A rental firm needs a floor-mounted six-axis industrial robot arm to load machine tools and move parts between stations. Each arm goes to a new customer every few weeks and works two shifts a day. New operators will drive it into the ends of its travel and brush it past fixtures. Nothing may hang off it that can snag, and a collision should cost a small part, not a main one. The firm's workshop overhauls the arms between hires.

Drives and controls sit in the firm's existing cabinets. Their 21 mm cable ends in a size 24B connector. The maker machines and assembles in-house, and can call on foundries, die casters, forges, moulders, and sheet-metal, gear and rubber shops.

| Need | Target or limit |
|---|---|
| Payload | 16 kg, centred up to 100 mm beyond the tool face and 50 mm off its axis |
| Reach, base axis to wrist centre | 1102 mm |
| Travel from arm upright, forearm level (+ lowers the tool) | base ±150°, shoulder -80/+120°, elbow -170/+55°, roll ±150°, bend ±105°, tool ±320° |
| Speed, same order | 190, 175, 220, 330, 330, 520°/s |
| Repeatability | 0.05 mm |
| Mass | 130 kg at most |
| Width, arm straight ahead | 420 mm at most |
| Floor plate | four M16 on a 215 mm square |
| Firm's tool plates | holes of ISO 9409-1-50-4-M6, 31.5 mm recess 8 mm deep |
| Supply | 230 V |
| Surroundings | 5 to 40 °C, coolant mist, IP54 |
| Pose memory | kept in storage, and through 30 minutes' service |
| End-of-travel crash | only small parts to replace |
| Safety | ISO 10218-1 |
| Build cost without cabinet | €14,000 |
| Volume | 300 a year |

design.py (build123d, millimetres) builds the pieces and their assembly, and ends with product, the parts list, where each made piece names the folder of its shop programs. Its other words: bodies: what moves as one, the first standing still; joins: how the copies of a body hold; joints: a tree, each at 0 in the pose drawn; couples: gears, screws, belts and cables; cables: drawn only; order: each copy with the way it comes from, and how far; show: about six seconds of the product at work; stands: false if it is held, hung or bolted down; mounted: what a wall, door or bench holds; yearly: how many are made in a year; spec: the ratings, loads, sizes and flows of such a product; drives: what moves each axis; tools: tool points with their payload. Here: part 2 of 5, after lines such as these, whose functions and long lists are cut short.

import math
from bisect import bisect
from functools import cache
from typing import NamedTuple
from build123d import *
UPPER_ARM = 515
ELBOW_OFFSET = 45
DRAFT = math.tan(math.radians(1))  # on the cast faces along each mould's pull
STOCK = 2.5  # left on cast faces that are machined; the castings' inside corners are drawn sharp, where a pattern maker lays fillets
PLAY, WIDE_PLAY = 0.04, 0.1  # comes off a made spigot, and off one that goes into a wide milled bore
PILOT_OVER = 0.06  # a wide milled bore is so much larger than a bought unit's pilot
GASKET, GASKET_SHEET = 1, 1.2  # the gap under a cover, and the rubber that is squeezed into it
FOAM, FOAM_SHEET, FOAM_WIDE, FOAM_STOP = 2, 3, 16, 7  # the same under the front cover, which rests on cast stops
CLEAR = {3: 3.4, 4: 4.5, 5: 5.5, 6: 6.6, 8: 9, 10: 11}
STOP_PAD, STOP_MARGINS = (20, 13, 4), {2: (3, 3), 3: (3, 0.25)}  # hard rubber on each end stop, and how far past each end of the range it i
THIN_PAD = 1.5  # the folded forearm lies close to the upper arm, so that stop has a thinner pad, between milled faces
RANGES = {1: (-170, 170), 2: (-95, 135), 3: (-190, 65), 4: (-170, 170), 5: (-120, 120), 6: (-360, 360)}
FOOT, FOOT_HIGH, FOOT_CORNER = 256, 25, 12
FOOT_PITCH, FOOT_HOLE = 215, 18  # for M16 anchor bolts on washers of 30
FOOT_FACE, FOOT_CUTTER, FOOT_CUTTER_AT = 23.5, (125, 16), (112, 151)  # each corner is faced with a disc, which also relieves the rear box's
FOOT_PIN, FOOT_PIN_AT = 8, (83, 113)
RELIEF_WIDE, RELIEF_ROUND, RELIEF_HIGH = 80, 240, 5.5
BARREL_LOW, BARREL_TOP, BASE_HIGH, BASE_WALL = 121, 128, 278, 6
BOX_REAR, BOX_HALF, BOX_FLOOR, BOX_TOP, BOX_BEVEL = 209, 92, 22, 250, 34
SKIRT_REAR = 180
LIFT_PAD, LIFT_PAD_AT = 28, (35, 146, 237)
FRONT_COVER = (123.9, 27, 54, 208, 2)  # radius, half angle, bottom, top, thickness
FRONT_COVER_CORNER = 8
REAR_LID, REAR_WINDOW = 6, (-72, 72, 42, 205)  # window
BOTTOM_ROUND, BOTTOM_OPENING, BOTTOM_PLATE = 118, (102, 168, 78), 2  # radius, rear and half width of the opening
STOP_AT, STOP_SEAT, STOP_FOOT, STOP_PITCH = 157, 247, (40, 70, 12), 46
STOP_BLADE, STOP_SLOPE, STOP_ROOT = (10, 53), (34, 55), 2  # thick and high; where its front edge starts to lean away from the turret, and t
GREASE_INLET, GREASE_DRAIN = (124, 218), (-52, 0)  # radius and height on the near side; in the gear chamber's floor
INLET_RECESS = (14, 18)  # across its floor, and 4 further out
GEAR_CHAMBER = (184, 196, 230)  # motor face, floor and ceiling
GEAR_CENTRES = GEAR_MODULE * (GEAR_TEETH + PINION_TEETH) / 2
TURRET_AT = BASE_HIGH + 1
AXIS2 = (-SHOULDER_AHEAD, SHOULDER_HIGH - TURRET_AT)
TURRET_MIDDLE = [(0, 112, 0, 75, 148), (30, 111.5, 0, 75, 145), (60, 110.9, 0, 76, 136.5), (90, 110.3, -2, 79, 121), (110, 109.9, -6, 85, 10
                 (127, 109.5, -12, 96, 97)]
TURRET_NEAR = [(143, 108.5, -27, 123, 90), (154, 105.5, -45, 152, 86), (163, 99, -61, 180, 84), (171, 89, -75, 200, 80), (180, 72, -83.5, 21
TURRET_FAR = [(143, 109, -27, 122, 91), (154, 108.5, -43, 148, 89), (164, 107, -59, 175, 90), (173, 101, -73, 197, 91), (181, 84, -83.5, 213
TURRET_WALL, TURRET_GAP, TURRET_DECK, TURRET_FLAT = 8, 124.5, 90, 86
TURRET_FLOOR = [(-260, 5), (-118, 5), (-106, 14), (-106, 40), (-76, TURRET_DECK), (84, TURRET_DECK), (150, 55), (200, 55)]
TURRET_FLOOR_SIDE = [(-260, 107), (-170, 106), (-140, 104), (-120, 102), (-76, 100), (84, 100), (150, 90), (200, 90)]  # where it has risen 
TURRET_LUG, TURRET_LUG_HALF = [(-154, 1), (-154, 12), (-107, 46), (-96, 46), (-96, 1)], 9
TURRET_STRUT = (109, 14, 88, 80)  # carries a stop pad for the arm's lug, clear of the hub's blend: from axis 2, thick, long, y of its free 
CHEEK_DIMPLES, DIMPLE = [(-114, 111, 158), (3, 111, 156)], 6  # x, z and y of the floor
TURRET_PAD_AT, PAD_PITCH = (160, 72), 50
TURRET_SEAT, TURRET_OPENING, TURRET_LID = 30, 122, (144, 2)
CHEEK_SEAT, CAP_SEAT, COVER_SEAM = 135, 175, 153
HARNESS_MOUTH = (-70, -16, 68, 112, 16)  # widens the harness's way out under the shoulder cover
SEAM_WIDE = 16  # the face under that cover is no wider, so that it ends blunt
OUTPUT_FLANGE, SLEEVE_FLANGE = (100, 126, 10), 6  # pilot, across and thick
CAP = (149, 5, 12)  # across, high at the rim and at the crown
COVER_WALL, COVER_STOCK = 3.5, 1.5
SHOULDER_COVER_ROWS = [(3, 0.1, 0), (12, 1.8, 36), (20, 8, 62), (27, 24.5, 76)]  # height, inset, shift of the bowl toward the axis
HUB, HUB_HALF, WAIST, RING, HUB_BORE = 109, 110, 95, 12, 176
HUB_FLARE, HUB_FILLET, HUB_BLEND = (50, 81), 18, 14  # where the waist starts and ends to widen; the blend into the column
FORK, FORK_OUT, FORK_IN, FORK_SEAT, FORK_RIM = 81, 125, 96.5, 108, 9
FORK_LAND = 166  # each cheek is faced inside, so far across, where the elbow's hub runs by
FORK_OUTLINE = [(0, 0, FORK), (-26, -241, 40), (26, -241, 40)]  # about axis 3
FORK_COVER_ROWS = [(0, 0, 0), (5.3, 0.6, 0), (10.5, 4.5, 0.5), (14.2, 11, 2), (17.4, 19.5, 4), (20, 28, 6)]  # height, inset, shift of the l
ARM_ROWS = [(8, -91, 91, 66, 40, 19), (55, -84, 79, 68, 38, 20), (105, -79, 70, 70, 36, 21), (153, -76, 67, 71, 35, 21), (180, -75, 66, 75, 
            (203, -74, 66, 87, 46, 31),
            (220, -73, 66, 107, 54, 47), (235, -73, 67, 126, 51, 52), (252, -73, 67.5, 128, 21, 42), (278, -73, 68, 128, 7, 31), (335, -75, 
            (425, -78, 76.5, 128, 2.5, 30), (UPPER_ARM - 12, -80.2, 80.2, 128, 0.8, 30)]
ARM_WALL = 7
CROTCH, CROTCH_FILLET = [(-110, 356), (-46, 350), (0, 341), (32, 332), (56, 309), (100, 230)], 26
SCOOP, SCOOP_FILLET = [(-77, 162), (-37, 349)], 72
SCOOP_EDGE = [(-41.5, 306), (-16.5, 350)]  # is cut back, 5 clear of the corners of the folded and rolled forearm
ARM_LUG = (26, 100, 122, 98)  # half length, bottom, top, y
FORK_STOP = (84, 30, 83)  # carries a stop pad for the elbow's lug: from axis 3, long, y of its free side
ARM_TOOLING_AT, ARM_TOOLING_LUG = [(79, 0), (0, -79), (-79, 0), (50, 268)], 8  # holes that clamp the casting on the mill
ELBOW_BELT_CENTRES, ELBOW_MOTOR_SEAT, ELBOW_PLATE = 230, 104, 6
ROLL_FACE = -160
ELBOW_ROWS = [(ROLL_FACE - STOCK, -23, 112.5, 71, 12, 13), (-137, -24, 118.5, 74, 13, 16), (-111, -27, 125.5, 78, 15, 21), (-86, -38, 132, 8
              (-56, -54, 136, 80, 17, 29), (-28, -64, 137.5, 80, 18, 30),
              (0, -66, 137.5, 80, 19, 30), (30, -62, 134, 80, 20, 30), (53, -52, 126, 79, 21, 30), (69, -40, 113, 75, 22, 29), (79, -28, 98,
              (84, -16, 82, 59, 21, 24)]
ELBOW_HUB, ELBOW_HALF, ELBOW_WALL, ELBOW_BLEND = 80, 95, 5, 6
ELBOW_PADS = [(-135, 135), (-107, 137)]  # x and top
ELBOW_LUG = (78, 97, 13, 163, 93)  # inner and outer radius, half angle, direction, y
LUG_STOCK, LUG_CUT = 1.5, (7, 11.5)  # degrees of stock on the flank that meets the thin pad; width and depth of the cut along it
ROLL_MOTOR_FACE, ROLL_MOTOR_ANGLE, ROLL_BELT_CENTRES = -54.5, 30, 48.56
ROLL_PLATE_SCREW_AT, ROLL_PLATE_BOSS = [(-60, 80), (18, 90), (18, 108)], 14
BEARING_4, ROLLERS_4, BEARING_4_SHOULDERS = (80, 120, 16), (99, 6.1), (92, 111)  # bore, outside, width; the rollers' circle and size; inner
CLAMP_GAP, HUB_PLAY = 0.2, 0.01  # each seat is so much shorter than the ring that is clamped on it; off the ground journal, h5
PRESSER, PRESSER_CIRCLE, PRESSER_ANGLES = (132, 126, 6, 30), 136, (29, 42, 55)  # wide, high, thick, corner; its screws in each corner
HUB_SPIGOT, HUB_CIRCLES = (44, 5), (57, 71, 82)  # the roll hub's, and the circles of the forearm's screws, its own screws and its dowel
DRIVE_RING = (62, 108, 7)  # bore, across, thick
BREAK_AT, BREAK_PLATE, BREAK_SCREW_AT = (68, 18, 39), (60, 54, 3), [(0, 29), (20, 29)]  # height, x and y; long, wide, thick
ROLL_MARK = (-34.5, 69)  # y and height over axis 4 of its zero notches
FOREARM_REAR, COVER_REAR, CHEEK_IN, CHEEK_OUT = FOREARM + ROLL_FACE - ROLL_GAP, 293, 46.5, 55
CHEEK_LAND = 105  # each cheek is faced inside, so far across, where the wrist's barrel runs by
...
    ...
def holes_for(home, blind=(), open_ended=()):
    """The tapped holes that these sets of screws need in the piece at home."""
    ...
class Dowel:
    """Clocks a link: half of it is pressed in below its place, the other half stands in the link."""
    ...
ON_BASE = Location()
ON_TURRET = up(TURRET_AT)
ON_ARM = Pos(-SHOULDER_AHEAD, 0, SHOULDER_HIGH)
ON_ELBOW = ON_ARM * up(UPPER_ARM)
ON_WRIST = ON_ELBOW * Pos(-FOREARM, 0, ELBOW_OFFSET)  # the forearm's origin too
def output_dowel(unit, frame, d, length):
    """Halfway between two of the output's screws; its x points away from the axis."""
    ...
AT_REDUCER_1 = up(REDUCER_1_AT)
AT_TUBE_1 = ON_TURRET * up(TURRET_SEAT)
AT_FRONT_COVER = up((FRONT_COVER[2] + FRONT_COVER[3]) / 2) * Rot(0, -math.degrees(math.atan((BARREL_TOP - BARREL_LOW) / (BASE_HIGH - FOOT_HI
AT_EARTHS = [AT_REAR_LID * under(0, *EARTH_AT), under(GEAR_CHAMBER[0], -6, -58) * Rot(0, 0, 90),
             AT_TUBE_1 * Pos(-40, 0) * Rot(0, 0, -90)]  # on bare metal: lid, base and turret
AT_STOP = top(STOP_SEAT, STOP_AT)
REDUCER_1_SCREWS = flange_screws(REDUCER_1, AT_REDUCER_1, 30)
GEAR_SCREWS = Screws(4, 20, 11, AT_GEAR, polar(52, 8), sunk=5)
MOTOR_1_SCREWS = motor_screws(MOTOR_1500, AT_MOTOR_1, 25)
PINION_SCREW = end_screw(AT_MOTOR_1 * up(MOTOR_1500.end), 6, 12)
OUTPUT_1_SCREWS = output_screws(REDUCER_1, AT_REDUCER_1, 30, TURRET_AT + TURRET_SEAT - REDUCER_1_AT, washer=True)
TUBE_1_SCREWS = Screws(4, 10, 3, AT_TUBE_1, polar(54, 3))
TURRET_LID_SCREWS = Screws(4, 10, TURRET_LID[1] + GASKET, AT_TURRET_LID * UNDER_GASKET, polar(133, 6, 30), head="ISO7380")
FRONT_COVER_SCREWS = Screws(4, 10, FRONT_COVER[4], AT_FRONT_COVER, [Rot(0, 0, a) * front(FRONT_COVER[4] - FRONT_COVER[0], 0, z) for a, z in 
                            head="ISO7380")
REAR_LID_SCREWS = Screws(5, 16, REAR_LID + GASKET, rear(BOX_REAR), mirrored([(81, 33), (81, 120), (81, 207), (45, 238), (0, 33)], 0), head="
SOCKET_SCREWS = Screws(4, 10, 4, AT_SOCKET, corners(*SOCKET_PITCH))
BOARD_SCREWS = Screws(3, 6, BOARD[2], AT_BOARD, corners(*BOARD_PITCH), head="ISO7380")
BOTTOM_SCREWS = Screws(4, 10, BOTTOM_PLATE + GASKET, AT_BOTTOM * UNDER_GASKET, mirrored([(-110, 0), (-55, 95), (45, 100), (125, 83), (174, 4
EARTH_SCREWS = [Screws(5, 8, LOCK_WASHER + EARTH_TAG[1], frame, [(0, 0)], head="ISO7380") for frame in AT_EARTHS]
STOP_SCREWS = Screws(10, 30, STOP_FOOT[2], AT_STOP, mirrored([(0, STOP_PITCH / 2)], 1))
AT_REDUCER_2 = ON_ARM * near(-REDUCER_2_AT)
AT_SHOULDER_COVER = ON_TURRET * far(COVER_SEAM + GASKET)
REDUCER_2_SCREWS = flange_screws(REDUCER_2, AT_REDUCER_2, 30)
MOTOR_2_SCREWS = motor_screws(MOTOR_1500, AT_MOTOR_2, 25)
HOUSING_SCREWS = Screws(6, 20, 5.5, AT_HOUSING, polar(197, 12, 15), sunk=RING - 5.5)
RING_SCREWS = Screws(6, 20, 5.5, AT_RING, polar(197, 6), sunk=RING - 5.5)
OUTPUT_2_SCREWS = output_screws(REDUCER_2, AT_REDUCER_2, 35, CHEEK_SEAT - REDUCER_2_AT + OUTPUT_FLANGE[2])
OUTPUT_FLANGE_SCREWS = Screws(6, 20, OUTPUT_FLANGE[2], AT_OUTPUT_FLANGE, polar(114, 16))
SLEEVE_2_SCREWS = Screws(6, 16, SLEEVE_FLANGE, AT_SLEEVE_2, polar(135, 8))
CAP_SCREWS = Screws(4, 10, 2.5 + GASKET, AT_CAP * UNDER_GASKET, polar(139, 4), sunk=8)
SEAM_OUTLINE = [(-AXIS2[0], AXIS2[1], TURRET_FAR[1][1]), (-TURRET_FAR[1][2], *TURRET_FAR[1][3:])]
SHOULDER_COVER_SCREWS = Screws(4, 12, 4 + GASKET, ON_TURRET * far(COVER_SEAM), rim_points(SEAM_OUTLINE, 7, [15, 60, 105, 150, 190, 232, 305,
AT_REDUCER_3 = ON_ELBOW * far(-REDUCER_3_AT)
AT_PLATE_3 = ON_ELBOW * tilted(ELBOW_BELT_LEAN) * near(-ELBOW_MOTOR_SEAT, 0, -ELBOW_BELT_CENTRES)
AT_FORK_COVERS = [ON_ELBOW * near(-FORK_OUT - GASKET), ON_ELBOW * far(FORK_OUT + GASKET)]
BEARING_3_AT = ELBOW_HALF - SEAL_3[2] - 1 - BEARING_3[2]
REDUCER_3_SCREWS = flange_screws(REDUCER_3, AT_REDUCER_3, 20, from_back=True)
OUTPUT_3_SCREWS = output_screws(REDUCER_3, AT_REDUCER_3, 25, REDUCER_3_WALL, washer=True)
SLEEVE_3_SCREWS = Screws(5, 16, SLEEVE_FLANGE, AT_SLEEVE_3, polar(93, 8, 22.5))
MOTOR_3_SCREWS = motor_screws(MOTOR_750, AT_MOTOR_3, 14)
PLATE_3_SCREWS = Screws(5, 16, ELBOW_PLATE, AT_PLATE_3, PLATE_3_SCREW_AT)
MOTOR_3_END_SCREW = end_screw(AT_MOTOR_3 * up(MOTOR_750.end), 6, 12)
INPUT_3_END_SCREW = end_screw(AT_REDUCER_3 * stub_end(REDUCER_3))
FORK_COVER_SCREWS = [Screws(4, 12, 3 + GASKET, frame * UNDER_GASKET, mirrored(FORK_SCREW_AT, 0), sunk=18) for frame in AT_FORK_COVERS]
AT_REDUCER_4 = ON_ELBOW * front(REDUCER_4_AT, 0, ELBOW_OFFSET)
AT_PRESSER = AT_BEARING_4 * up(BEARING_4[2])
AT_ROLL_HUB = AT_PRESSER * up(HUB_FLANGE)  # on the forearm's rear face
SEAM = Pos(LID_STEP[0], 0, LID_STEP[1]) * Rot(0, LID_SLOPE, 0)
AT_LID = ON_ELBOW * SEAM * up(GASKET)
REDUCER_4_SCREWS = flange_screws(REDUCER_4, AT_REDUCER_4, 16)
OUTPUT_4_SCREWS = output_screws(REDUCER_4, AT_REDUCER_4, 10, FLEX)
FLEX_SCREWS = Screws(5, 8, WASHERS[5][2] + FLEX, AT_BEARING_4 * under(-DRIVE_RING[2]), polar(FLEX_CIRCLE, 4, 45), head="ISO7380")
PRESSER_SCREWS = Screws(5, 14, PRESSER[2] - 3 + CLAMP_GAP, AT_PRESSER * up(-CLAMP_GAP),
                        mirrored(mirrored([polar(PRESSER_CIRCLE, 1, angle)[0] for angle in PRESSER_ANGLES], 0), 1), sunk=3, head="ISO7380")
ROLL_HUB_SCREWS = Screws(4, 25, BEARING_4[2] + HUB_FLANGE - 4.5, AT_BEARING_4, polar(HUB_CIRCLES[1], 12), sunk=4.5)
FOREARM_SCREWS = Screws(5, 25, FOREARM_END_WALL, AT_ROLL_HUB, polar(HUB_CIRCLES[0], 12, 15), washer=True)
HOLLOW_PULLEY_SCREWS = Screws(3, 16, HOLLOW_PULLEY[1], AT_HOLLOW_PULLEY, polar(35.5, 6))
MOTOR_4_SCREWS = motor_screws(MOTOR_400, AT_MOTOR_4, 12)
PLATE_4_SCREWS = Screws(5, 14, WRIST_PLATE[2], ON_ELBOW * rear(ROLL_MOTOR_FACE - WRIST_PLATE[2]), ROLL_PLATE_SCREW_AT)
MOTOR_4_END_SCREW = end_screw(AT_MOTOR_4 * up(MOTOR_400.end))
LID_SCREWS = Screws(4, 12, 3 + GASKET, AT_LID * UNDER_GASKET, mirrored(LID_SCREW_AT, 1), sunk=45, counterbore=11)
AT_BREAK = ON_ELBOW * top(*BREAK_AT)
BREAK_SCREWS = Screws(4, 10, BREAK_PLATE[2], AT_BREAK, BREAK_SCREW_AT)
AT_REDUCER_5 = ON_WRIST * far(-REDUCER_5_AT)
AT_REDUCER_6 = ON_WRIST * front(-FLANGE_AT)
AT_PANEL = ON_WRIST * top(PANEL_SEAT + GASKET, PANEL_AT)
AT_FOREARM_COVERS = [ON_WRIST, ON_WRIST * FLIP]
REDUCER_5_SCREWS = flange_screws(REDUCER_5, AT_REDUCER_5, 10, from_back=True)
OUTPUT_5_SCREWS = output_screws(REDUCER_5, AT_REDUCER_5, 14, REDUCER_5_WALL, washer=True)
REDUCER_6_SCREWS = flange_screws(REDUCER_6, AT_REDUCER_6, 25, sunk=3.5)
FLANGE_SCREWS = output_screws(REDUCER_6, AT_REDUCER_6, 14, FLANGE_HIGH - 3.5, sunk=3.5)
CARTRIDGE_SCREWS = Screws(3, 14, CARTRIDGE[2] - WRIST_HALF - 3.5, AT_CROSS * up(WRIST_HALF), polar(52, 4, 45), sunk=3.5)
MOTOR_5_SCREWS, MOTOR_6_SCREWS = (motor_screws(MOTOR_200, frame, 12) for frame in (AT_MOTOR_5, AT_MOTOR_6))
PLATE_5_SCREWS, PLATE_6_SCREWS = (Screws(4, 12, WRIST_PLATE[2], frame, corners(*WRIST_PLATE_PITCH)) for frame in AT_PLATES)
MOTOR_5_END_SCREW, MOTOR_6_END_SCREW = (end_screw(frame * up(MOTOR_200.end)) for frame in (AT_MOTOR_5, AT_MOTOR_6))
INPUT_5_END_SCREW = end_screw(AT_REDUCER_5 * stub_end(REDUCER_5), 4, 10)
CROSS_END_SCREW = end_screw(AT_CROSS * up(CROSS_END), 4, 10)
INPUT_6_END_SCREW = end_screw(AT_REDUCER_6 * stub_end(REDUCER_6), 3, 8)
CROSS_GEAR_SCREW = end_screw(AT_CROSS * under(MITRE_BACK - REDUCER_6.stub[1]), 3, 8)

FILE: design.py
KEEPER_SCREWS = Screws(3, 10, END_WASHER, ON_WRIST * far(CHEEK_OUT), polar(BEARING_5[1] + 8, 3, 180))  # their washers keep the wrist's bearing in
PANEL_SCREWS = Screws(4, 14, PANEL[2] + GASKET, AT_PANEL * UNDER_GASKET, corners(*PANEL_PITCH))
FOREARM_COVER_SCREWS = [Screws(3, 10, 3 + GASKET, frame * near(-CHEEK_OUT), mirrored(FOREARM_SCREW_AT, 1), sunk=18) for frame in AT_FOREARM_COVERS]

# dowels, grease plugs and the harness's clips
DOWELS = [output_dowel(REDUCER_1, AT_REDUCER_1, 6, 16), output_dowel(REDUCER_2, AT_REDUCER_2, 6, 16), output_dowel(REDUCER_3, AT_REDUCER_3, 6, 16),
          output_dowel(REDUCER_4, AT_REDUCER_4, 4, 8), output_dowel(REDUCER_5, AT_REDUCER_5, 4, 8), output_dowel(REDUCER_6, AT_REDUCER_6, 4, 8)]
HUB_DOWEL = Dowel(AT_ROLL_HUB * Pos(*polar(HUB_CIRCLES[2], 1, 15)[0]), 4, 8)
# Each cycloidal reducer takes grease in low down and lets it out at the top: axis 1 from the base's side to under the turret's lid, with a drain behind
# the front cover; axis 2 under the shoulder's cap; axis 3 under the near fork cover. The ducts lie between the output's screws.
AT_INLET, AT_DRAIN = near(-GREASE_INLET[0], 0, GREASE_INLET[1]), under(GEAR_CHAMBER[0], *GREASE_DRAIN)
DUCTS = {REDUCER_1: polar(REDUCER_1.output_bolts[0], 1, 45), REDUCER_2: polar(REDUCER_2.output_bolts[0], 2, 90)}
AT_OUTLET = AT_TUBE_1 * Pos(*DUCTS[REDUCER_1][0])
OUTPUT_FLANGE_PORTS = [top(OUTPUT_FLANGE[2], *spot) for spot in DUCTS[REDUCER_2]]
REDUCER_3_PORTS = [under(-REDUCER_3.length, *spot) for spot in polar(REDUCER_3.output + 2, 2, 90)]
CLIPS = {"Base": 22, "Shoulder": 22, "Hub": 14, "Fork": 17, "Elbow": 17, "Roll": 16, "Forearm": 16}  # each loop is a little smaller than the bundle that it grips
AT_CLIPS = {"Base": under(76, 0, -72) * Rot(0, 0, -90), "Shoulder": far(141, -60, 411) * Rot(0, 0, -17),
            "Hub": ON_ARM * far(sum(MOTOR_1500.lengths[:2]) - HOUSING_END, 46, 30) * Rot(0, 0, 180), "Fork": ON_ELBOW * far(116, 0, -150),
            "Elbow": ON_ELBOW * top(-5, 45, 5) * Rot(0, 0, 180), "Roll": ON_ELBOW * rear(-46, 44, 84) * Rot(0, 0, 180),
            "Forearm": ON_WRIST * far(-27, 262, -35) * Rot(0, 0, 45)}
CLIP_SHELF = 9  # the elbow's two clips sit on cast shelves so thick, which the wall can feed; their threads pass through
CLIP_SCREWS = {name: Screws(5, 10, CLIP_BAND, AT_CLIPS[name], [(-d / 2 - CLIP_TAB, 0)], head="ISO7380") for name, d in CLIPS.items()}

# Stop pads: each frame lies in the middle of the face that its pad is glued to.
PAD_LONG, PAD_WIDE, PAD_THICK = STOP_PAD
ENDS = {axis: [(s, end + s * margin) for s, end, margin in zip((-1, 1), RANGES[axis], margins)] for axis, margins in STOP_MARGINS.items()}  # way, angle
ALONG_BLADE = Pos(-STOP_FOOT[0] / 2, 0, STOP_SLOPE[0]) * tilted(STOP_SLOPE[1])
AT_PADS_1 = [AT_STOP * ALONG_BLADE * side(s * STOP_BLADE[0] / 2, PAD_LONG / 2, -PAD_WIDE / 2) for side, s in ((near, -1), (far, 1))]
AT_PADS_2 = [ON_ARM * tilted(angle) * (rear if s > 0 else front)(-s * (ARM_LUG[0] + PAD_THICK), -TURRET_STRUT[3] - PAD_LONG / 2, TURRET_STRUT[0] + TURRET_STRUT[1] / 2)
             for s, angle in ENDS[2]]
AT_PADS_3 = [ON_ELBOW * tilted(ELBOW_LUG[3] + s * ELBOW_LUG[2] + angle) * (under if s > 0 else top)(s * thick, FORK_STOP[0] + PAD_LONG / 2, -FORK_STOP[2] - PAD_WIDE / 2)
             for (s, angle), thick in zip(ENDS[3], (PAD_THICK, THIN_PAD))]
*AT_PADS, AT_THIN_PAD = AT_PADS_1 + AT_PADS_2 + AT_PADS_3


# ================================================================ base: grey iron, parted at y = 0
def front_panel(inner, outer, margin=0.0):
    """The curved patch of the barrel that the front cover takes, about the cover's own origin."""
    radius, angle, low, high, _ = FRONT_COVER
    half = radius * math.sin(math.radians(angle)) + margin
    window = Solid.extrude(Plane.YZ * hull(oblong(-half, half, (low - high) / 2 - margin, (high - low) / 2 + margin, FRONT_COVER_CORNER - 1)), (-200, 0, 0))
    return (rod(2 * outer, (0, 0, -100), (0, 0, 100)) - rod(2 * inner, (0, 0, -100), (0, 0, 100))) & window


def box_outline(inset=0.0):
    """The rear box as seen from behind, in y and z."""
    half, r = BOX_HALF, 5 + inset / 2
    k = inset + r
    side = [(half - k, BOX_FLOOR + 1.6 + k, r), (half - k, BOX_TOP - BOX_BEVEL - 0.41 * k, r), (half - BOX_BEVEL - 0.41 * k, BOX_TOP - k, r)]
    return side + [(-y, z, r) for y, z, r in side[::-1]]


@cache
def base_body():
    x, y, z = LIFT_PAD_AT
    half, back = FOOT / 2, BOX_REAR + STOCK + 1.6
    foot = drafted([(-half - 1.2, -STOCK - 2.2), (half + 1.2, -STOCK - 2.2), (half + 1.2, FOOT_HIGH + 2.2), (-half - 1.2, FOOT_HIGH + 2.2)], half, DRAFT)
    box_rows = [(-BOX_HALF, BOX_TOP - BOX_BEVEL), (BOX_BEVEL - BOX_HALF, BOX_TOP), (0, BOX_TOP + 1), (BOX_HALF - BOX_BEVEL, BOX_TOP),
                (BOX_HALF, BOX_TOP - BOX_BEVEL)]
    with BuildPart() as body:
        add(spun([(0, 10), (BARREL_LOW + 4, 10), (BARREL_LOW + 4, FOOT_HIGH + 2.5), (BARREL_LOW, FOOT_HIGH + 8), (BARREL_TOP, BASE_HIGH + STOCK),
                  (BARREL_TOP - 12, BASE_HIGH + STOCK + 2), (0, BASE_HIGH + STOCK + 12)]))
        add(foot.fillet(FOOT_CORNER, [e for e in foot.edges() if abs(e.center().Y) > half - 0.1 and abs(e.center().X) > half - 3]))
        add(Solid.make_loft([across(v) * polygon([(20, BOX_FLOOR + DRAFT * abs(v)), (back - DRAFT * abs(v), BOX_FLOOR + DRAFT * abs(v)),
                                                  (back - DRAFT * abs(v), high), (20, high)]).outer_wire() for v, high in box_rows], ruled=True))
        add(drafted([(100, -STOCK), (SKIRT_REAR + 2, -STOCK), (SKIRT_REAR + 2, 40), (100, 40)], BOX_HALF - 3))
        for side in (-x, x):  # lifting pads
            face = lambda inset: hull(oblong(side - LIFT_PAD / 2, side + LIFT_PAD / 2, z - LIFT_PAD / 2, z + LIFT_PAD / 2, 5), inset).outer_wire()
            add(both(Solid.make_loft([across(108) * face(-1), across(y) * face(0)], ruled=True)))
        add(AT_INLET * rod(INLET_RECESS[0], (0, 0, 0), (0, 0, 4), INLET_RECESS[1]), mode=Mode.SUBTRACT)
    return body.part


def bottom_opening(z0, z1):
    radius, back, half = BOTTOM_OPENING
    return rod(2 * radius, (0, 0, z0), (0, 0, z1)) + slab(hull(oblong(0, back, -half, half, 8)), z0, z1)


@cache
def base_room():  # what the core takes out
    face, floor, ceiling = GEAR_CHAMBER
    ledge = REDUCER_1_AT - REDUCER_1.flange[2]
    pinion_room = lambda d, z0, z1: rod(d, (GEAR_CENTRES, 0, z0), (GEAR_CENTRES, 0, z1))
    with BuildPart() as room:
        add(spun([(0, 19), (BARREL_LOW - BASE_WALL - 5, 19), (BARREL_LOW - BASE_WALL, 26), (BARREL_TOP - BASE_WALL - 1.3, ledge - 22),
                  (BARREL_TOP - BASE_WALL - 7, ledge - 16), (0, ledge - 16)]))
        add(Solid.extrude(Plane.YZ.offset(40) * hull(box_outline(BASE_WALL)), (BOX_REAR - 9 - 40, 0, 0)) - rod(2 * BARREL_TOP, (0, 0, ledge - 17), (0, 0, 300)))
        add(bottom_opening(-20, 45))
        add(Solid.extrude(Plane.YZ.offset(BOX_REAR - 20) * hull(oblong(*REAR_WINDOW, 12)), (45, 0, 0)))
        add(AT_FRONT_COVER * front_panel(BARREL_LOW - 9, BARREL_TOP + 5, 5), mode=Mode.SUBTRACT)  # land under the front cover
        add([AT_FRONT_COVER * front_panel(FRONT_COVER[0] - FRONT_COVER[4] - FOAM, BARREL_TOP + 10, 1.2),
             AT_FRONT_COVER * front_panel(BARREL_LOW - 15, BARREL_TOP + 5, -FOAM_WIDE)])
        add(FRONT_COVER_SCREWS.bosses(ON_BASE, FOAM_STOP, -FOAM - 1, -0.06), mode=Mode.SUBTRACT)
        add([rod(REDUCER_1.body + 10, (0, 0, face - STOCK), (0, 0, ledge)), pinion_room(92, face - STOCK, ledge - 15),
             slab(hull(oblong(GEAR_CENTRES - 64, GEAR_CENTRES + 64, -64, 64, 12)), face - STOCK, floor + 2),
             *STOP_SCREWS.bosses(ON_BASE, 24, -32, 0), block(BARREL_TOP - 8, STOP_AT + 30, -40, 40, STOP_SEAT - 9, BOX_TOP),
             AT_CLIPS["Base"] * block(-48, -13, -8, 8, -14, 0), AT_INLET * rod(18, (0, 0, -1), (0, 0, -48)),
             *both(block(80, 145, BOX_HALF - 10, BOX_HALF, 15, FOOT_FACE + FOOT_CUTTER[1] + 6))], mode=Mode.SUBTRACT)
        add([rod(REDUCER_1.body - 2 * STOCK, (0, 0, floor), (0, 0, ledge + 5)), rod(2 * (BARREL_TOP - 8), (0, 0, ledge + STOCK), (0, 0, BASE_HIGH + 45)),
             pinion_room(78, floor - 1, ceiling),
             pinion_room(MOTOR_1500.pilot - 2 * STOCK, face - 10, face + 7), pinion_room(78, face, floor), rod(TUBE_1[0] - 2, (0, 0, face - 10), (0, 0, floor + 1))])
    return room.part


BASE_SEATS = [
    Seat(under(GEAR_CHAMBER[0], GEAR_CENTRES), MOTOR_1500.pilot + PILOT_OVER, 0, -7, 0),
    Seat(top(REDUCER_1_AT - REDUCER_1.flange[2]), REDUCER_1.flange[0] + 4, 4, 0),
    Seat(top(REDUCER_1_AT - REDUCER_1.flange[2]), REDUCER_1.body + PILOT_OVER, 0, -25, 0),  # runs out below the ceiling over the pinion
    Seat(top(GEAR_CHAMBER[1]), SEAL_1[1], 0, -SEAL_1[2], 0),
    Seat(top(GEAR_CHAMBER[1]), TUBE_1[0] + 4, -SEAL_1[2], -16),
    Seat(AT_DRAIN, 18, 4, 0),
    Seat(AT_EARTHS[1] * Pos(0, -6), 28, 4, 0)]
MOTOR_1_PAD = oblong(GEAR_CENTRES - 65.5, GEAR_CENTRES + 65.5, -65.5, 65.5, 7)
STOP_POCKET = oblong(-STOP_FOOT[0] / 2 - 6.5, STOP_FOOT[0] / 2 + 6.5, -STOP_FOOT[1] / 2 - WIDE_PLAY, STOP_FOOT[1] / 2 + WIDE_PLAY, 6.5)
AXIS_1_MARK = (0, -BARREL_TOP - 1.5)
BASE_NOTCH = notch(top(BASE_HIGH, *AXIS_1_MARK), 22)
BASE_JIG_HOLES = [Drilled(AT_INLET, 7, 49, (8, 10, 1), above=1), *CLIP_SCREWS["Base"].tapped(ON_BASE)]
BASE_HOLES = [
    *[Drilled(under(0, x, y), FOOT_HOLE, FOOT_HIGH + 4) for x, y in corners(FOOT_PITCH, FOOT_PITCH)],
    *[Drilled(under(0, x, y), FOOT_PIN, FOOT_HIGH + 4) for x, y in corners(2 * FOOT_PIN_AT[0], 2 * FOOT_PIN_AT[1])],
    *[thread(side(s * LIFT_PAD_AT[1], x, LIFT_PAD_AT[2]), 8, 16) for side, s in ((near, -1), (far, 1)) for x in (-LIFT_PAD_AT[0], LIFT_PAD_AT[0])],
    thread(near(-BARREL_TOP + 1, 0, 246), 4, 5, above=1),
    thread(AT_DRAIN, 8, GEAR_CHAMBER[1] - GEAR_CHAMBER[0], finish="through", fine=1),
    *[hole._replace(finish="through" * (hole.place.position.X < REDUCER_1.body / 2)) for hole in REDUCER_1_SCREWS.tapped(ON_BASE)],  # blind over the pinion
    *holes_for(ON_BASE, blind=(BOTTOM_SCREWS, STOP_SCREWS, EARTH_SCREWS[1]), open_ended=(MOTOR_1_SCREWS, FRONT_COVER_SCREWS, REAR_LID_SCREWS))]


@cache
def base_casting():
    return base_body() - base_room()

def make_base():
    with BuildPart() as base:
        add(base_casting())
        add([block(-300, 300, -300, 300, -20, 0), block(-300, 300, -300, 300, BASE_HIGH, 320), block(BOX_REAR, 300, -300, 300, -10, 300)], mode=Mode.SUBTRACT)
        add([rod(RELIEF_ROUND, (0, 0, -1), (0, 0, RELIEF_HIGH)), block(-200, 0, -RELIEF_WIDE / 2, RELIEF_WIDE / 2, -1, RELIEF_HIGH),
             block(-RELIEF_WIDE / 2, RELIEF_WIDE / 2, -200, 200, -1, RELIEF_HIGH), block(0, 200, -BOX_HALF, BOX_HALF, -1, RELIEF_HIGH)], mode=Mode.SUBTRACT)
        add(slab(hull(MOTOR_1_PAD), GEAR_CHAMBER[0] - 4, GEAR_CHAMBER[0]), mode=Mode.SUBTRACT)
        add([AT_STOP * slab(hull(STOP_POCKET), 0, 6),
             *[slab(disc(FOOT_CUTTER[0], x, y), FOOT_FACE, FOOT_FACE + FOOT_CUTTER[1]) for x, y in corners(*(2 * v for v in FOOT_CUTTER_AT))]], mode=Mode.SUBTRACT)
        machine([*BASE_SEATS, BASE_NOTCH])
        machine(BASE_HOLES + BASE_JIG_HOLES)
    return base.part


# ================================================================ turret: A356, parted at y = 0, with a core between the cheeks
@cache
def turret_hull(wall=0.0):
    def half(outer):
        rows = smooth(TURRET_MIDDLE + outer, 13)
        return [(y * (1 - wall / rows[-1][0]), drum - 0.9 * wall, x, z, bowl - 0.9 * wall) for y, drum, x, z, bowl in rows]
    rows = [(-y, *rest) for y, *rest in half(TURRET_NEAR)[:0:-1]] + half(TURRET_FAR)
    return Solid.make_loft([across(y) * band([(*AXIS2, drum), (x, z, bowl)]) for y, drum, x, z, bowl in rows])


@cache
def turret_gap(wall=0.0):
    """The room between the cheeks, in which the upper arm swings; with wall, that and the wall round it."""
    def outline(floor, y):
        return across(y) * polygon([*[(x + wall * (x < 0), z - 1.35 * wall) for x, z in floor], (200, 400), (-260 + wall, 400)]).outer_wire()
    flat, side = TURRET_FLAT + wall / 2, TURRET_GAP + wall
    return Solid.make_loft([outline(TURRET_FLOOR_SIDE, -side), outline(TURRET_FLOOR, -flat), outline(TURRET_FLOOR, flat),
                            outline(TURRET_FLOOR_SIDE, side)], ruled=True)


def on_axis_2(d, y0, y1):
    return rod(d, (AXIS2[0], y0, AXIS2[1]), (AXIS2[0], y1, AXIS2[1]))


def turret_pads():
    y, z = TURRET_PAD_AT
    strip = lambda grow: hull([(PAD_PITCH / 2, z, 8 + grow), (-PAD_PITCH / 2, z, 8 + grow)]).outer_wire()
    return Solid.make_loft([across(-125) * strip(2), across(-y) * strip(0)], ruled=True)


@cache
def turret_body():
    """Without the gap between the cheeks."""
    with BuildPart() as body:
        add(turret_hull())
        add(drafted([(-300, -STOCK - 2), (300, -STOCK - 2), (300, 400), (-300, 400)], 200, DRAFT), mode=Mode.INTERSECT)
        add(block(-300, 300, COVER_SEAM + STOCK, 300, -10, 400), mode=Mode.SUBTRACT)
        add([drafted(TURRET_LUG, TURRET_LUG_HALF), turret_pads()])
    return body.part


CASE_1_POCKET = REDUCER_1_AT - TURRET_AT - REDUCER_1.front + CASE_GAP


@cache
def turret_room():  # what the core takes out
    clip = CLIP_SCREWS["Shoulder"].within(ON_TURRET)[0].position
    neck = hull([(clip.X, clip.Z, 7), (0.75 * clip.X + 0.25 * AXIS2[0], 0.75 * clip.Z + 0.25 * AXIS2[1], 9)])  # one riser feeds the clip's boss and the sleeve's ring
    with BuildPart() as room:
        add(turret_hull(TURRET_WALL))
        add(turret_gap(TURRET_WALL), mode=Mode.SUBTRACT)
        add([block(-300, 300, -300, 300, -200, TURRET_WALL), spun([(0, 0), (98, 0), (86, 21), (66, TURRET_SEAT + STOCK), (0, TURRET_SEAT + STOCK)]),
             on_axis_2(140, -CHEEK_SEAT - STOCK, -TURRET_GAP), on_axis_2(150, TURRET_GAP, CHEEK_SEAT + STOCK), on_axis_2(200, -190, 13 - CAP_SEAT)],
             mode=Mode.SUBTRACT)
        add([*SHOULDER_COVER_SCREWS.bosses(ON_TURRET, 13, -24, 6), *CLIP_SCREWS["Shoulder"].bosses(ON_TURRET, 13, -12, 0, 12), prism(neck, TURRET_GAP, CHEEK_SEAT + STOCK),
             *[rod(16, (x, -170, TURRET_PAD_AT[1]), (x, -136, TURRET_PAD_AT[1])) for x in (-PAD_PITCH / 2, PAD_PITCH / 2)]], mode=Mode.SUBTRACT)
        add([on_axis_2(125, -CAP_SEAT - 25, -CHEEK_SEAT - STOCK - 1), on_axis_2(95, -150, -TURRET_GAP + 10), on_axis_2(SEAL_2[0] - 2 * STOCK, TURRET_GAP - 10, 150),
             rod(TURRET_OPENING, (0, 0, 60), (0, 0, TURRET_DECK + 10)), rod(TUBE_1[0] - 2 * STOCK, (0, 0, 0), (0, 0, 40)),
             rod(REDUCER_1.body + 4 - 2 * STOCK, (0, 0, -25), (0, 0, CASE_1_POCKET - STOCK))])
        add([prism(hull(oblong(*HARNESS_MOUTH)), TURRET_GAP + TURRET_WALL + 2, COVER_SEAM + 10), far(COVER_SEAM) * slab(hull(SEAM_OUTLINE, SEAM_WIDE), -8, 10)])
    return room.part


TURRET_SEATS = [
    Seat(under(CASE_1_POCKET), REDUCER_1.body + 4, CASE_1_POCKET, 0),
    Seat(under(REDUCER_1_AT - TURRET_AT), REDUCER_1.output + PILOT_OVER, REDUCER_1.front - CASE_GAP, 0, REDUCER_1.front - CASE_GAP),
    Seat(top(TURRET_DECK - 1.5), TURRET_LID[0] + 2, 4, 0),
    Seat(top(TURRET_SEAT), TURRET_OPENING - 1, 4, 0),
    Seat(top(TURRET_SEAT), TUBE_1[0], 0, -16, 0),
    Seat(near(-CAP_SEAT, *AXIS2), CAP[0] + 1, 6, 0),
    Seat(near(-CHEEK_SEAT, *AXIS2), OUTPUT_FLANGE[1] + 3, CAP_SEAT - CHEEK_SEAT, 0),
    Seat(near(-CHEEK_SEAT, *AXIS2), OUTPUT_FLANGE[0], 0, -12, 0),
    Seat(far(CHEEK_SEAT, *AXIS2), 152, 4, 0),
    Seat(far(CHEEK_SEAT, *AXIS2), BEARING_2[0] + SLEEVE_STEP, 0, -12, 0)]
TURRET_SLOT = DOWELS[0].slot(ON_TURRET)
CHEEK_HOLES = OUTPUT_FLANGE_SCREWS.tapped(ON_TURRET, "through")
TURRET_HOLES = [
    *OUTPUT_1_SCREWS.passed(ON_TURRET),
    *[thread(near(-TURRET_PAD_AT[0], x, TURRET_PAD_AT[1]), 6, 12) for x in (-PAD_PITCH / 2, PAD_PITCH / 2)],
    *holes_for(ON_TURRET, blind=(TUBE_1_SCREWS, CAP_SCREWS, SHOULDER_COVER_SCREWS, CLIP_SCREWS["Shoulder"], EARTH_SCREWS[2]), open_ended=[SLEEVE_2_SCREWS])]
TURRET_JIG_HOLES = [*TURRET_LID_SCREWS.tapped(ON_TURRET, "through"),
                    thread(ON_TURRET.inverse() * AT_OUTLET, 8, TURRET_AT + TURRET_SEAT - REDUCER_1_AT, finish="through", fine=1)]
AXIS_2_MARK = -HUB - 1.5
TURRET_NOTCHES = [notch(under(0, *AXIS_1_MARK), 10), notch(near(-COVER_SEAM, AXIS2[0] + AXIS_2_MARK, AXIS2[1]), COVER_SEAM - TURRET_GAP + 1)]
TURRET_DIMPLES = [notch(near(-y - 8, x, z), 8, DIMPLE) for x, z, y in CHEEK_DIMPLES]


def turret_struts():
    """They run from the two stop pads of axis 2 into the deck, along the near cheek."""
    inner, thick, long, y = TURRET_STRUT
    start = ARM_LUG[0] + PAD_THICK
    return [Pos(AXIS2[0], 0, AXIS2[1]) * tilted(angle) * block(-s * start, -s * (start + long), -TURRET_GAP - 5, -y, inner, inner + thick) for s, angle in ENDS[2]]


@cache
def turret_sand():
    return turret_gap() - drafted(TURRET_LUG, TURRET_LUG_HALF) - turret_struts()


@cache
def turret_casting():
    return turret_body() - turret_sand() - turret_room()


def make_turret():
    with BuildPart() as turret:
        add(turret_casting())
        add([block(-300, 300, -300, 300, -20, 0), block(-300, 300, COVER_SEAM, 300, -10, 400)], mode=Mode.SUBTRACT)
        machine([*TURRET_SEATS, TURRET_SLOT])
        machine(TURRET_HOLES + CHEEK_HOLES + TURRET_JIG_HOLES + TURRET_NOTCHES + TURRET_DIMPLES)
    return turret.part


def shoulder_cover_body(wall=0.0):
    """A low skirt, and a dome in which the bowl fades into the drum."""
    drum, bowl = (Vector(circle) for circle in SEAM_OUTLINE)
    apart = math.dist(SEAM_OUTLINE[0][:2], SEAM_OUTLINE[1][:2])
    outline = lambda h, inset, shift: up(h - wall) * band([tuple(circle - Vector(0, 0, inset + wall)) for circle in (drum, bowl + (drum - bowl) * shift / apart)])
    with BuildPart() as body:
        add(Solid.make_loft([outline(-COVER_STOCK, 0, 0), outline(*SHOULDER_COVER_ROWS[0])], ruled=True))
        add(Solid.make_loft([outline(*row) for row in smooth(SHOULDER_COVER_ROWS, 7)]))
    return body.part


def shoulder_cover_room():
    return shoulder_cover_body(COVER_WALL + 0.3) - SHOULDER_COVER_SCREWS.bosses(AT_SHOULDER_COVER, 15, -12, 30, 18)


def finished_cover(body, room, screws, home, cuts=()):
    with BuildPart() as cover:
        add(body)
        add(room, mode=Mode.SUBTRACT)
        add(block(-400, 400, -400, 400, -20, 0), mode=Mode.SUBTRACT)
        machine([*screws.cleared(home), *cuts])
    return cover.part


def make_shoulder_cover():
    return finished_cover(shoulder_cover_body(), shoulder_cover_room(), SHOULDER_COVER_SCREWS, AT_SHOULDER_COVER)


# ================================================================ upper arm: A356, parted at x = 0
def gable(half):
    """Leaves draft on the two faces at y = half."""
    return Rot(0, 0, 90) * drafted([(-half, -150), (half, -150), (half, 650), (-half, 650)], 150, DRAFT)


def hub_body():
    end = HUB_HALF + STOCK + 3.5
    with BuildPart() as hub:
        with BuildSketch():
            with BuildLine():
                half = [(WAIST, HUB_FLARE[0]), (HUB, HUB_FLARE[1]), (HUB, end)]
                FilletPolyline(*[(r, -y) for r, y in half[::-1]], *half, radius=HUB_FILLET)
                Polyline((HUB, end), (0, end), (0, -end), (HUB, -end))
            make_face()
        revolve(axis=Axis.Y)
    return hub.part.rotate(Axis.Y, 90) & gable(end - 2)


def arm_column(rows, count, ruled=False):
    return Solid.make_loft([section(lambda u, v: Vector(u, v, z), ahead, back, -half, half, cu, cv) for z, ahead, back, half, cu, cv in smooth(rows, count)], ruled)


@cache
def fork_gap(wall=0.0):
    """The crotch between the cheeks, the scoop that clears the folded forearm, and the edge between them."""
    floor = [(x - 0.6 * wall * (x > 0), z - wall * (0.8 if x > 0 else 1)) for x, z in CROTCH]
    return [trough(floor, [(floor[-1][0], 650), (floor[0][0], 650)], FORK_IN + wall, CROTCH_FILLET + wall),
            channel([(x + wall, z) for x, z in SCOOP], FORK_IN - 1.5 + wall, SCOOP_FILLET + wall, 90),
            channel([(x + 0.8 * wall, z - 0.4 * wall) for x, z in SCOOP_EDGE], FORK_IN - 4 + wall, SCOOP_FILLET + wall, 25)]


@cache
def fork_sand():
    """The same gap as it is cast, with stock on the cheeks' lands."""
    crotch, scoop, edge = fork_gap()
    return crotch - both(rod(FORK_LAND - 2, (0, FORK_IN - STOCK, UPPER_ARM), (0, FORK_OUT, UPPER_ARM))), scoop, edge


def fork_stops():
    """On the near cheek, behind the two stop pads of axis 3; with stock under the thin one."""
    inner, long, y = FORK_STOP
    return [up(UPPER_ARM) * tilted(ELBOW_LUG[3] + s * ELBOW_LUG[2] + angle) * block(inner, inner + PAD_LONG, -FORK_IN - 2, -y, s * face, s * (PAD_THICK + long))
            for (s, angle), face in zip(ENDS[3], (PAD_THICK, THIN_PAD - STOCK))]


@cache
def arm_body():
    """Without the gap between the cheeks."""
    long, low, high, y = ARM_LUG
    lug_rows = ((-long, 0.7, 3.5), (-long / 2, 0.3, 0.8), (0, 0, 0), (long / 2, 0.3, 0.8), (long, 0.7, 3.5))
    with BuildPart() as body:
        add(blended(arm_column(ARM_ROWS, 26), hub_body(), HUB_BLEND))
        add(rod(2 * FORK + 0.6, (0, -150, UPPER_ARM), (0, 150, UPPER_ARM)) & gable(FORK_OUT + 3.5))
        add(Solid.make_loft([Plane.YZ.offset(x) * polygon([(k - y, low), (-55, low), (-55, high - drop), (k - y, high - drop - 1)]).outer_wire() for x, k,
                             drop in lug_rows], ruled=True))
    return body.part


def fork_pocket(y0, y1):
    return up(UPPER_ARM) * prism(hull(FORK_OUTLINE, FORK_RIM), y0, y1)


@cache
def arm_room():  # what the core takes out
    w = ARM_WALL
    rows = [(z + (6 if 175 < z < 260 else 0), ahead + w, back - w, half - w - 1, max(cu - 3, 9), cv - 3) for z, ahead, back, half, cu, cv in ARM_ROWS[:11]]
    on_axis_3 = lambda d, y0, y1: rod(d, (0, y0, UPPER_ARM), (0, y1, UPPER_ARM))
    bore = HUB_BORE / 2 - STOCK
    with BuildPart() as room:
        add(arm_column([(40, -70, 70, 58, 30, 17), *rows[1:]], 22, ruled=True))
        for cut in fork_gap(w - 1):
            add(cut, mode=Mode.SUBTRACT)
        add(block(-90, 90, -ELBOW_MOTOR_SEAT - STOCK, -FORK_IN + 2, 200, 345), mode=Mode.SUBTRACT)  # web for the elbow's motor
        add(Rot(90, 0, 0) * spun([(0, -HUB_HALF - 30), (bore, -HUB_HALF - 30), (bore, -88), (WAIST + 3, -84), (WAIST + 3, -76), (WAIST - w, -52), (WAIST - w, 52),
                                  (WAIST + 3, 76), (WAIST + 3, 84), (bore, 88), (bore, HUB_HALF + 30), (0, HUB_HALF + 30)]))
        add([fork_pocket(-FORK_OUT - 25, -ELBOW_MOTOR_SEAT - STOCK), fork_pocket(FORK_IN + w, FORK_OUT + 25),
             ON_ARM.inverse() * AT_PLATE_3 * slab(hull(oblong(-41.5, 41.5, -42, 42, 10)), -12.5, STOCK + 1)])
        add([on_axis_3(150, -FORK_SEAT - STOCK, -FORK_IN), on_axis_3(112, FORK_IN, FORK_SEAT + STOCK), *CLIP_SCREWS["Fork"].bosses(ON_ARM, 11.5, -15, 0, 10.5),
             *[prism(hull([(x, z, 8), (1.2 * x, 1.2 * z, 11)]), -ARM_TOOLING_LUG / 2, ARM_TOOLING_LUG / 2) for x, z in ARM_TOOLING_AT[:3]],
             *[boss for screws in FORK_COVER_SCREWS for boss in screws.bosses(ON_ARM, 9.4, -24, 5)]], mode=Mode.SUBTRACT)
        add([on_axis_3(REDUCER_3.body - 2 * STOCK, -120, -80), on_axis_3(SEAL_3[0] - 2 * STOCK, 80, 120)])
    return room.part


ARM_SEATS = [
    Seat(near(-HUB_HALF), HUB_BORE, 0, -24, 0),
    Seat(far(HUB_HALF), HUB_BORE, 0, -24, 0),
    Seat(near(-FORK_SEAT, 0, UPPER_ARM), REDUCER_3.flange[0] + 2, FORK_OUT - FORK_SEAT, 0),
    Seat(near(-FORK_SEAT, 0, UPPER_ARM), REDUCER_3.body + PILOT_OVER, 0, -15, 0),
    Seat(far(FORK_SEAT, 0, UPPER_ARM), 108, 4, 0),
    Seat(far(FORK_SEAT, 0, UPPER_ARM), BEARING_3[0] + SLEEVE_STEP, 0, -13, 0),
    *[Seat(side(y, 0, UPPER_ARM), FORK_LAND, STOCK + 1, 0) for side, y in ((far, -FORK_IN), (near, FORK_IN))]]
PLATE_3_PAD = oblong(-54.5, 54.5, 9, 62, 6)  # about the motor's shaft
ARM_TOOLING_HOLES = [Drilled(near(-ARM_TOOLING_LUG / 2 if z < HUB else -ELBOW_MOTOR_SEAT - STOCK, x, z), CLEAR[5], 14) for x, z in ARM_TOOLING_AT]
ARM_HOLES = holes_for(ON_ARM, blind=(HOUSING_SCREWS, RING_SCREWS, PLATE_3_SCREWS, *FORK_COVER_SCREWS, CLIP_SCREWS["Fork"]),
                      open_ended=(REDUCER_3_SCREWS, SLEEVE_3_SCREWS))
AXIS_3_MARK = ELBOW_HUB + 1.5
ARM_NOTCHES = [notch(near(-HUB_HALF, AXIS_2_MARK), 16), notch(near(-FORK_OUT, AXIS_3_MARK, UPPER_ARM), FORK_OUT - FORK_IN + 1)]


@cache
def arm_casting():
    crotch, scoop, edge = fork_sand()
    return arm_body() - crotch - scoop - edge - arm_room() + fork_stops()


def make_upper_arm():
    with BuildPart() as arm:
        add(arm_casting())
        add([*both(block(-130, 130, HUB_HALF, 140, -130, 130)), *both(block(-130, 130, FORK_OUT, 160, 180, 650))], mode=Mode.SUBTRACT)
        add(ON_ARM.inverse() * AT_PLATE_3 * slab(hull(PLATE_3_PAD), 0, 25), mode=Mode.SUBTRACT)
        add(ON_ARM.inverse() * AT_THIN_PAD * block(-PAD_LONG, PAD_LONG, -PAD_WIDE, PAD_WIDE / 2, 0, STOCK + 1), mode=Mode.SUBTRACT)
        machine(ARM_SEATS)
        machine(ARM_TOOLING_HOLES + ARM_HOLES + ARM_NOTCHES)
    return arm.part


def fork_cover_body(wall=0.0):
    high = FORK_COVER_ROWS[-1][0]
    rows = [(-COVER_STOCK - wall, 0, 0), *FORK_COVER_ROWS[1:]]
    return Solid.make_loft([up(h * (1 - wall / high) if h > 0 else h) * hull([(x, y - shift * 2 * (y < 0), r) for x, y, r in FORK_OUTLINE],
            inset + wall * (1.7 - 1.3 * max(h, 0) / high)).outer_wire() for h, inset, shift in rows])


def fork_cover_room():
    return fork_cover_body(COVER_WALL) - FORK_COVER_SCREWS[0].bosses(AT_FORK_COVERS[0], 13, -8, 22, 15.5)


def make_fork_cover():
    return finished_cover(fork_cover_body(), fork_cover_room(), FORK_COVER_SCREWS[0], AT_FORK_COVERS[0])


# ================================================================ elbow housing and its lid: A356, parted at y = 0
@cache
def elbow_shell(wall=0.0):
    end = ELBOW_ROWS[-1][0]
    rows = [(x - wall * min(max(x / end, 0), 1), low + wall, high - wall * (1 + max(x, 0) / 250), half - wall, cu - 0.4 * wall, cv - 0.4 * wall) for x, low, high,
            half, cu, cv in smooth(ELBOW_ROWS, 18)]
    shell = Solid.make_loft([section(lambda u, v: Vector(x, u, v), -half, half, low, high, cu, cv, lean=1.2 * DRAFT * min((x - rows[0][0]) / 60, 1),
                                     draft=DRAFT * (1 + 2.6 * (max(x, 0) / end) ** 2))
                             for x, low, high, half, cu, cv in rows])
    return shell & drafted([(-300, -200), (end - wall - 0.1, -200), (end - wall - 0.1, 300), (-300, 300)], 100, 1.1 * DRAFT)


def barrel(radius, half):
    return Rot(0, 135, 0) * Rot(90, 0, 0) * spun([(0, -half), (radius, -half), (radius + DRAFT * half, 0), (radius, half), (0, half)])


def over_seam(z):
    return SEAM * block(0, 250, -120, 120, z, 120)


@cache
def elbow_body():
    inner, outer, angle, middle, y = ELBOW_LUG
    with BuildPart() as body:
        add(blended(elbow_shell(), barrel(ELBOW_HUB, ELBOW_HALF + STOCK), ELBOW_BLEND))
        add([pad(x, high, high - 22) for x, high in ELBOW_PADS])
        add(Solid.make_loft([across(-v) * sector(inner, outer + grow, angle + grow + LUG_STOCK / 2, middle + LUG_STOCK / 2).outer_wire()
                             for v, grow in ((70, 0.6), (y, 0))], ruled=True))
    return body.part


CASE_3_POCKET = REDUCER_3_AT + REDUCER_3.front - CASE_GAP


@cache
def elbow_room():  # what the core takes out
    roll = lambda d, x0, x1: rod(d, (x0, 0, ELBOW_OFFSET), (x1, 0, ELBOW_OFFSET))
    along = lambda d, y0, y1: rod(d, (0, y0, 0), (0, y1, 0))
    seat, lug, ring = REDUCER_4_AT + REDUCER_4.flange[2], ROLL_MOTOR_FACE - WRIST_PLATE[2], BEARING_4_AT + DRIVE_RING[2]
    within = ON_ELBOW.inverse()
    (first, ledge), (last, _) = BREAK_SCREW_AT
    with BuildPart() as room:
        add(elbow_shell(ELBOW_WALL))
        add(barrel(ELBOW_HUB - ELBOW_WALL - 1, ELBOW_HALF - 7))
        add([block(-200, ring, -100, 100, -100, 200), block(seat - STOCK, seat + 13, -100, 100, -100, 200),
             along(REDUCER_3.body + 14, -100, REDUCER_3_WALL + STOCK - REDUCER_3_AT), along(BEARING_3[1] + 16, BEARING_3_AT - 5, 100)], mode=Mode.SUBTRACT)
        add([SEAM * block(-8, 14, -100, 100, -8, 30), *LID_SCREWS.bosses(ON_ELBOW, 10, -14, 10), block(lug - 15, lug - 2, -85, -52, 71, 89),
             block(lug - 15, lug - 2, 10, 26, 82, 125), block(seat, lug - 2, 12, 24, 99, 140), *PLATE_4_SCREWS.bosses(ON_ELBOW, ROLL_PLATE_BOSS, -5, STOCK),
             block(ELBOW_PADS[1][0] - 7, ELBOW_PADS[1][0] + 7, -31, 31, 117, 140), within * AT_CLIPS["Elbow"] * block(-50, -11, -7, 7, -CLIP_SHELF, 0),
             within * AT_CLIPS["Roll"] * block(-40, -6, -7, 7, -CLIP_SHELF, 0), within * AT_BREAK * block(first - 6, last + 6, ledge - 4.5, ledge + 14, -13, 0)],
            mode=Mode.SUBTRACT)
        add([roll(BEARING_4[1] - 2 * STOCK, ROLL_FACE - 30, BEARING_4_AT - STOCK), roll(BEARING_4_SHOULDERS[1] - 2 * STOCK, ROLL_FACE, ring + 1),
             roll(REDUCER_4.body - 2 * STOCK, seat - 5, seat + 17), along(REDUCER_3.body + 3 - 2 * STOCK, -ELBOW_HALF - 25, -CASE_3_POCKET - STOCK),
             along(REDUCER_3.spigot[0] - 2 * STOCK, -80, -50), along(BEARING_3[1] - 8, 60, ELBOW_HALF + 25)])
    return room.part


ELBOW_SEATS = [
    Seat(front(BEARING_4_AT, 0, ELBOW_OFFSET), BEARING_4[1], BEARING_4[2] - CLAMP_GAP, 0, BEARING_4[2] - CLAMP_GAP),
    Seat(front(REDUCER_4_AT + REDUCER_4.flange[2], 0, ELBOW_OFFSET), BEARING_4_SHOULDERS[1], REDUCER_4_AT + REDUCER_4.flange[2] - BEARING_4_AT, 0),
    Seat(front(REDUCER_4_AT + REDUCER_4.flange[2], 0, ELBOW_OFFSET), REDUCER_4.body, 0, -15, 0),
    Seat(near(-CASE_3_POCKET), REDUCER_3.body + 3, ELBOW_HALF - CASE_3_POCKET, 0),
    Seat(near(-REDUCER_3_AT), REDUCER_3.output + 2, REDUCER_3.front - CASE_GAP, 0),
    Seat(near(-REDUCER_3_AT), REDUCER_3.spigot[0], 0, -REDUCER_3_WALL, 0),
    Seat(far(BEARING_3_AT), warm_seat(BEARING_3), ELBOW_HALF - BEARING_3_AT, 0, ELBOW_HALF - BEARING_3_AT),
    Seat(far(REDUCER_3_WALL - REDUCER_3_AT), 82, 4, 0)]
PRESSER_POCKET = oblong(-PRESSER[0] / 2 - 0.3, PRESSER[0] / 2 + 0.3, -PRESSER[1] / 2 - 0.3, PRESSER[1] / 2 + 0.3, PRESSER[3])
ROLL_PLATE_FACES = [Drilled(place * up(STOCK), ROLL_PLATE_BOSS + 2, STOCK, above=0.5, finish="flat") for place in PLATE_4_SCREWS.within(ON_ELBOW)]
ELBOW_NOTCHES = [notch(near(-ELBOW_HALF, AXIS_3_MARK), 10), notch(front(ROLL_FACE, ROLL_MARK[0], ELBOW_OFFSET + ROLL_MARK[1]), 12)]
ELBOW_LUG_FLANK = Slot(tilted(ELBOW_LUG[3] + ELBOW_LUG[2]) * near(-ELBOW_LUG[4], FORK_STOP[0] + PAD_LONG / 2, LUG_CUT[0] / 2), LUG_CUT[0], PAD_LONG, LUG_CUT[1])

ELBOW_HOLES = [
    *OUTPUT_3_SCREWS.passed(ON_ELBOW), DOWELS[2].hole(ON_ELBOW),
    *[thread(top(high, x, y), 5, 9, above=1) for x, high in ELBOW_PADS for y in (-PAD_PITCH / 2, PAD_PITCH / 2)],
    *holes_for(ON_ELBOW, blind=(REDUCER_4_SCREWS, PRESSER_SCREWS, PLATE_4_SCREWS, LID_SCREWS), open_ended=[CLIP_SCREWS["Elbow"]])]
ELBOW_JIG_HOLES = holes_for(ON_ELBOW, blind=[BREAK_SCREWS], open_ended=[CLIP_SCREWS["Roll"]])


def lid_opening():
    return SEAM * block(STOCK - 1, 250, -120, 120, STOCK, 120)


def elbow_casting():
    return elbow_body() - lid_opening() - elbow_room()


def make_elbow_housing():
    with BuildPart() as elbow:
        add(elbow_casting())
        add([over_seam(0), block(-200, ROLL_FACE, -100, 100, -100, 200), *both(block(-100, 100, ELBOW_HALF, 120, -100, 100))], mode=Mode.SUBTRACT)
        add(ON_ELBOW.inverse() * AT_PRESSER * slab(hull(PRESSER_POCKET), -CLAMP_GAP, PRESSER[2] + 1), mode=Mode.SUBTRACT)
        machine([*ELBOW_SEATS, *ROLL_PLATE_FACES, *ELBOW_NOTCHES, ELBOW_LUG_FLANK])
        machine(ELBOW_HOLES + ELBOW_JIG_HOLES)
    return elbow.part


def elbow_lid_body():
    return AT_LID.inverse() * ON_ELBOW * elbow_shell() & prism(polygon([(0.4, -COVER_STOCK), (300, -COVER_STOCK), (300, 100), (2.4, 100)]), -120, 120)


def elbow_lid_room():
    with BuildPart() as room:
        add(AT_LID.inverse() * ON_ELBOW * elbow_shell(COVER_WALL))
        add([block(-200, 13, -120, 120, -250, 120), block(-200, 300, -120, 120, -250, -6)], mode=Mode.SUBTRACT)
        add(LID_SCREWS.bosses(AT_LID, 17, -8, 50, 20), mode=Mode.SUBTRACT)
    return room.part


def make_elbow_lid():
    return finished_cover(elbow_lid_body(), elbow_lid_room(), LID_SCREWS, AT_LID)


# ================================================================ forearm and its covers: A356, parted at y = 0
@cache
def forearm_shell(wall=0.0):
    wires = [section(lambda u, v: Vector(x, u, v), wall - half, half - wall, wall - high, high - wall, cu - 0.4 * wall, cv - 0.4 * wall, full) for x, high, half, cu,
             cv, full in smooth(FOREARM_ROWS, 12)]
    with BuildPart() as shell:
        add(Solid.make_loft(wires))
        revolve((Face(wires[0]) & block(-1, 1, -100, 100, 0, 100)).faces()[0], Axis((0, 0, 0), (0, -1, 0)), 180)
    return shell.part


@cache
def wrist_gap():
    """As it is cast, with stock on the cheeks' lands."""
    gap = trough(RAMP + [(x, -z) for x, z in RAMP[-2::-1]], [(-90, -RAMP[0][1]), (-90, RAMP[0][1])], CHEEK_IN, 7)
    return gap - both(rod(CHEEK_LAND - 2, (0, CHEEK_IN - STOCK, 0), (0, CHEEK_OUT, 0)))


def cover_side(y, x, lean=0.0):
    """What lies outside a side cover's seam, ahead of x."""
    return slab(polygon([(-100, -y), (x, -y), (x + 50 * lean, -y - 50), (-100, -y - 50)]), -100, 100)


@cache
def forearm_body():
    """Without the gap between the cheeks."""
    with BuildPart() as body:
        add(forearm_shell())
        add(both(cover_side(CHEEK_OUT + STOCK, COVER_REAR - 2, 2 * DRAFT)), mode=Mode.SUBTRACT)
        add(pad(FOREARM_PAD_AT, FOREARM_PAD_TOP, 62))
    return body.part
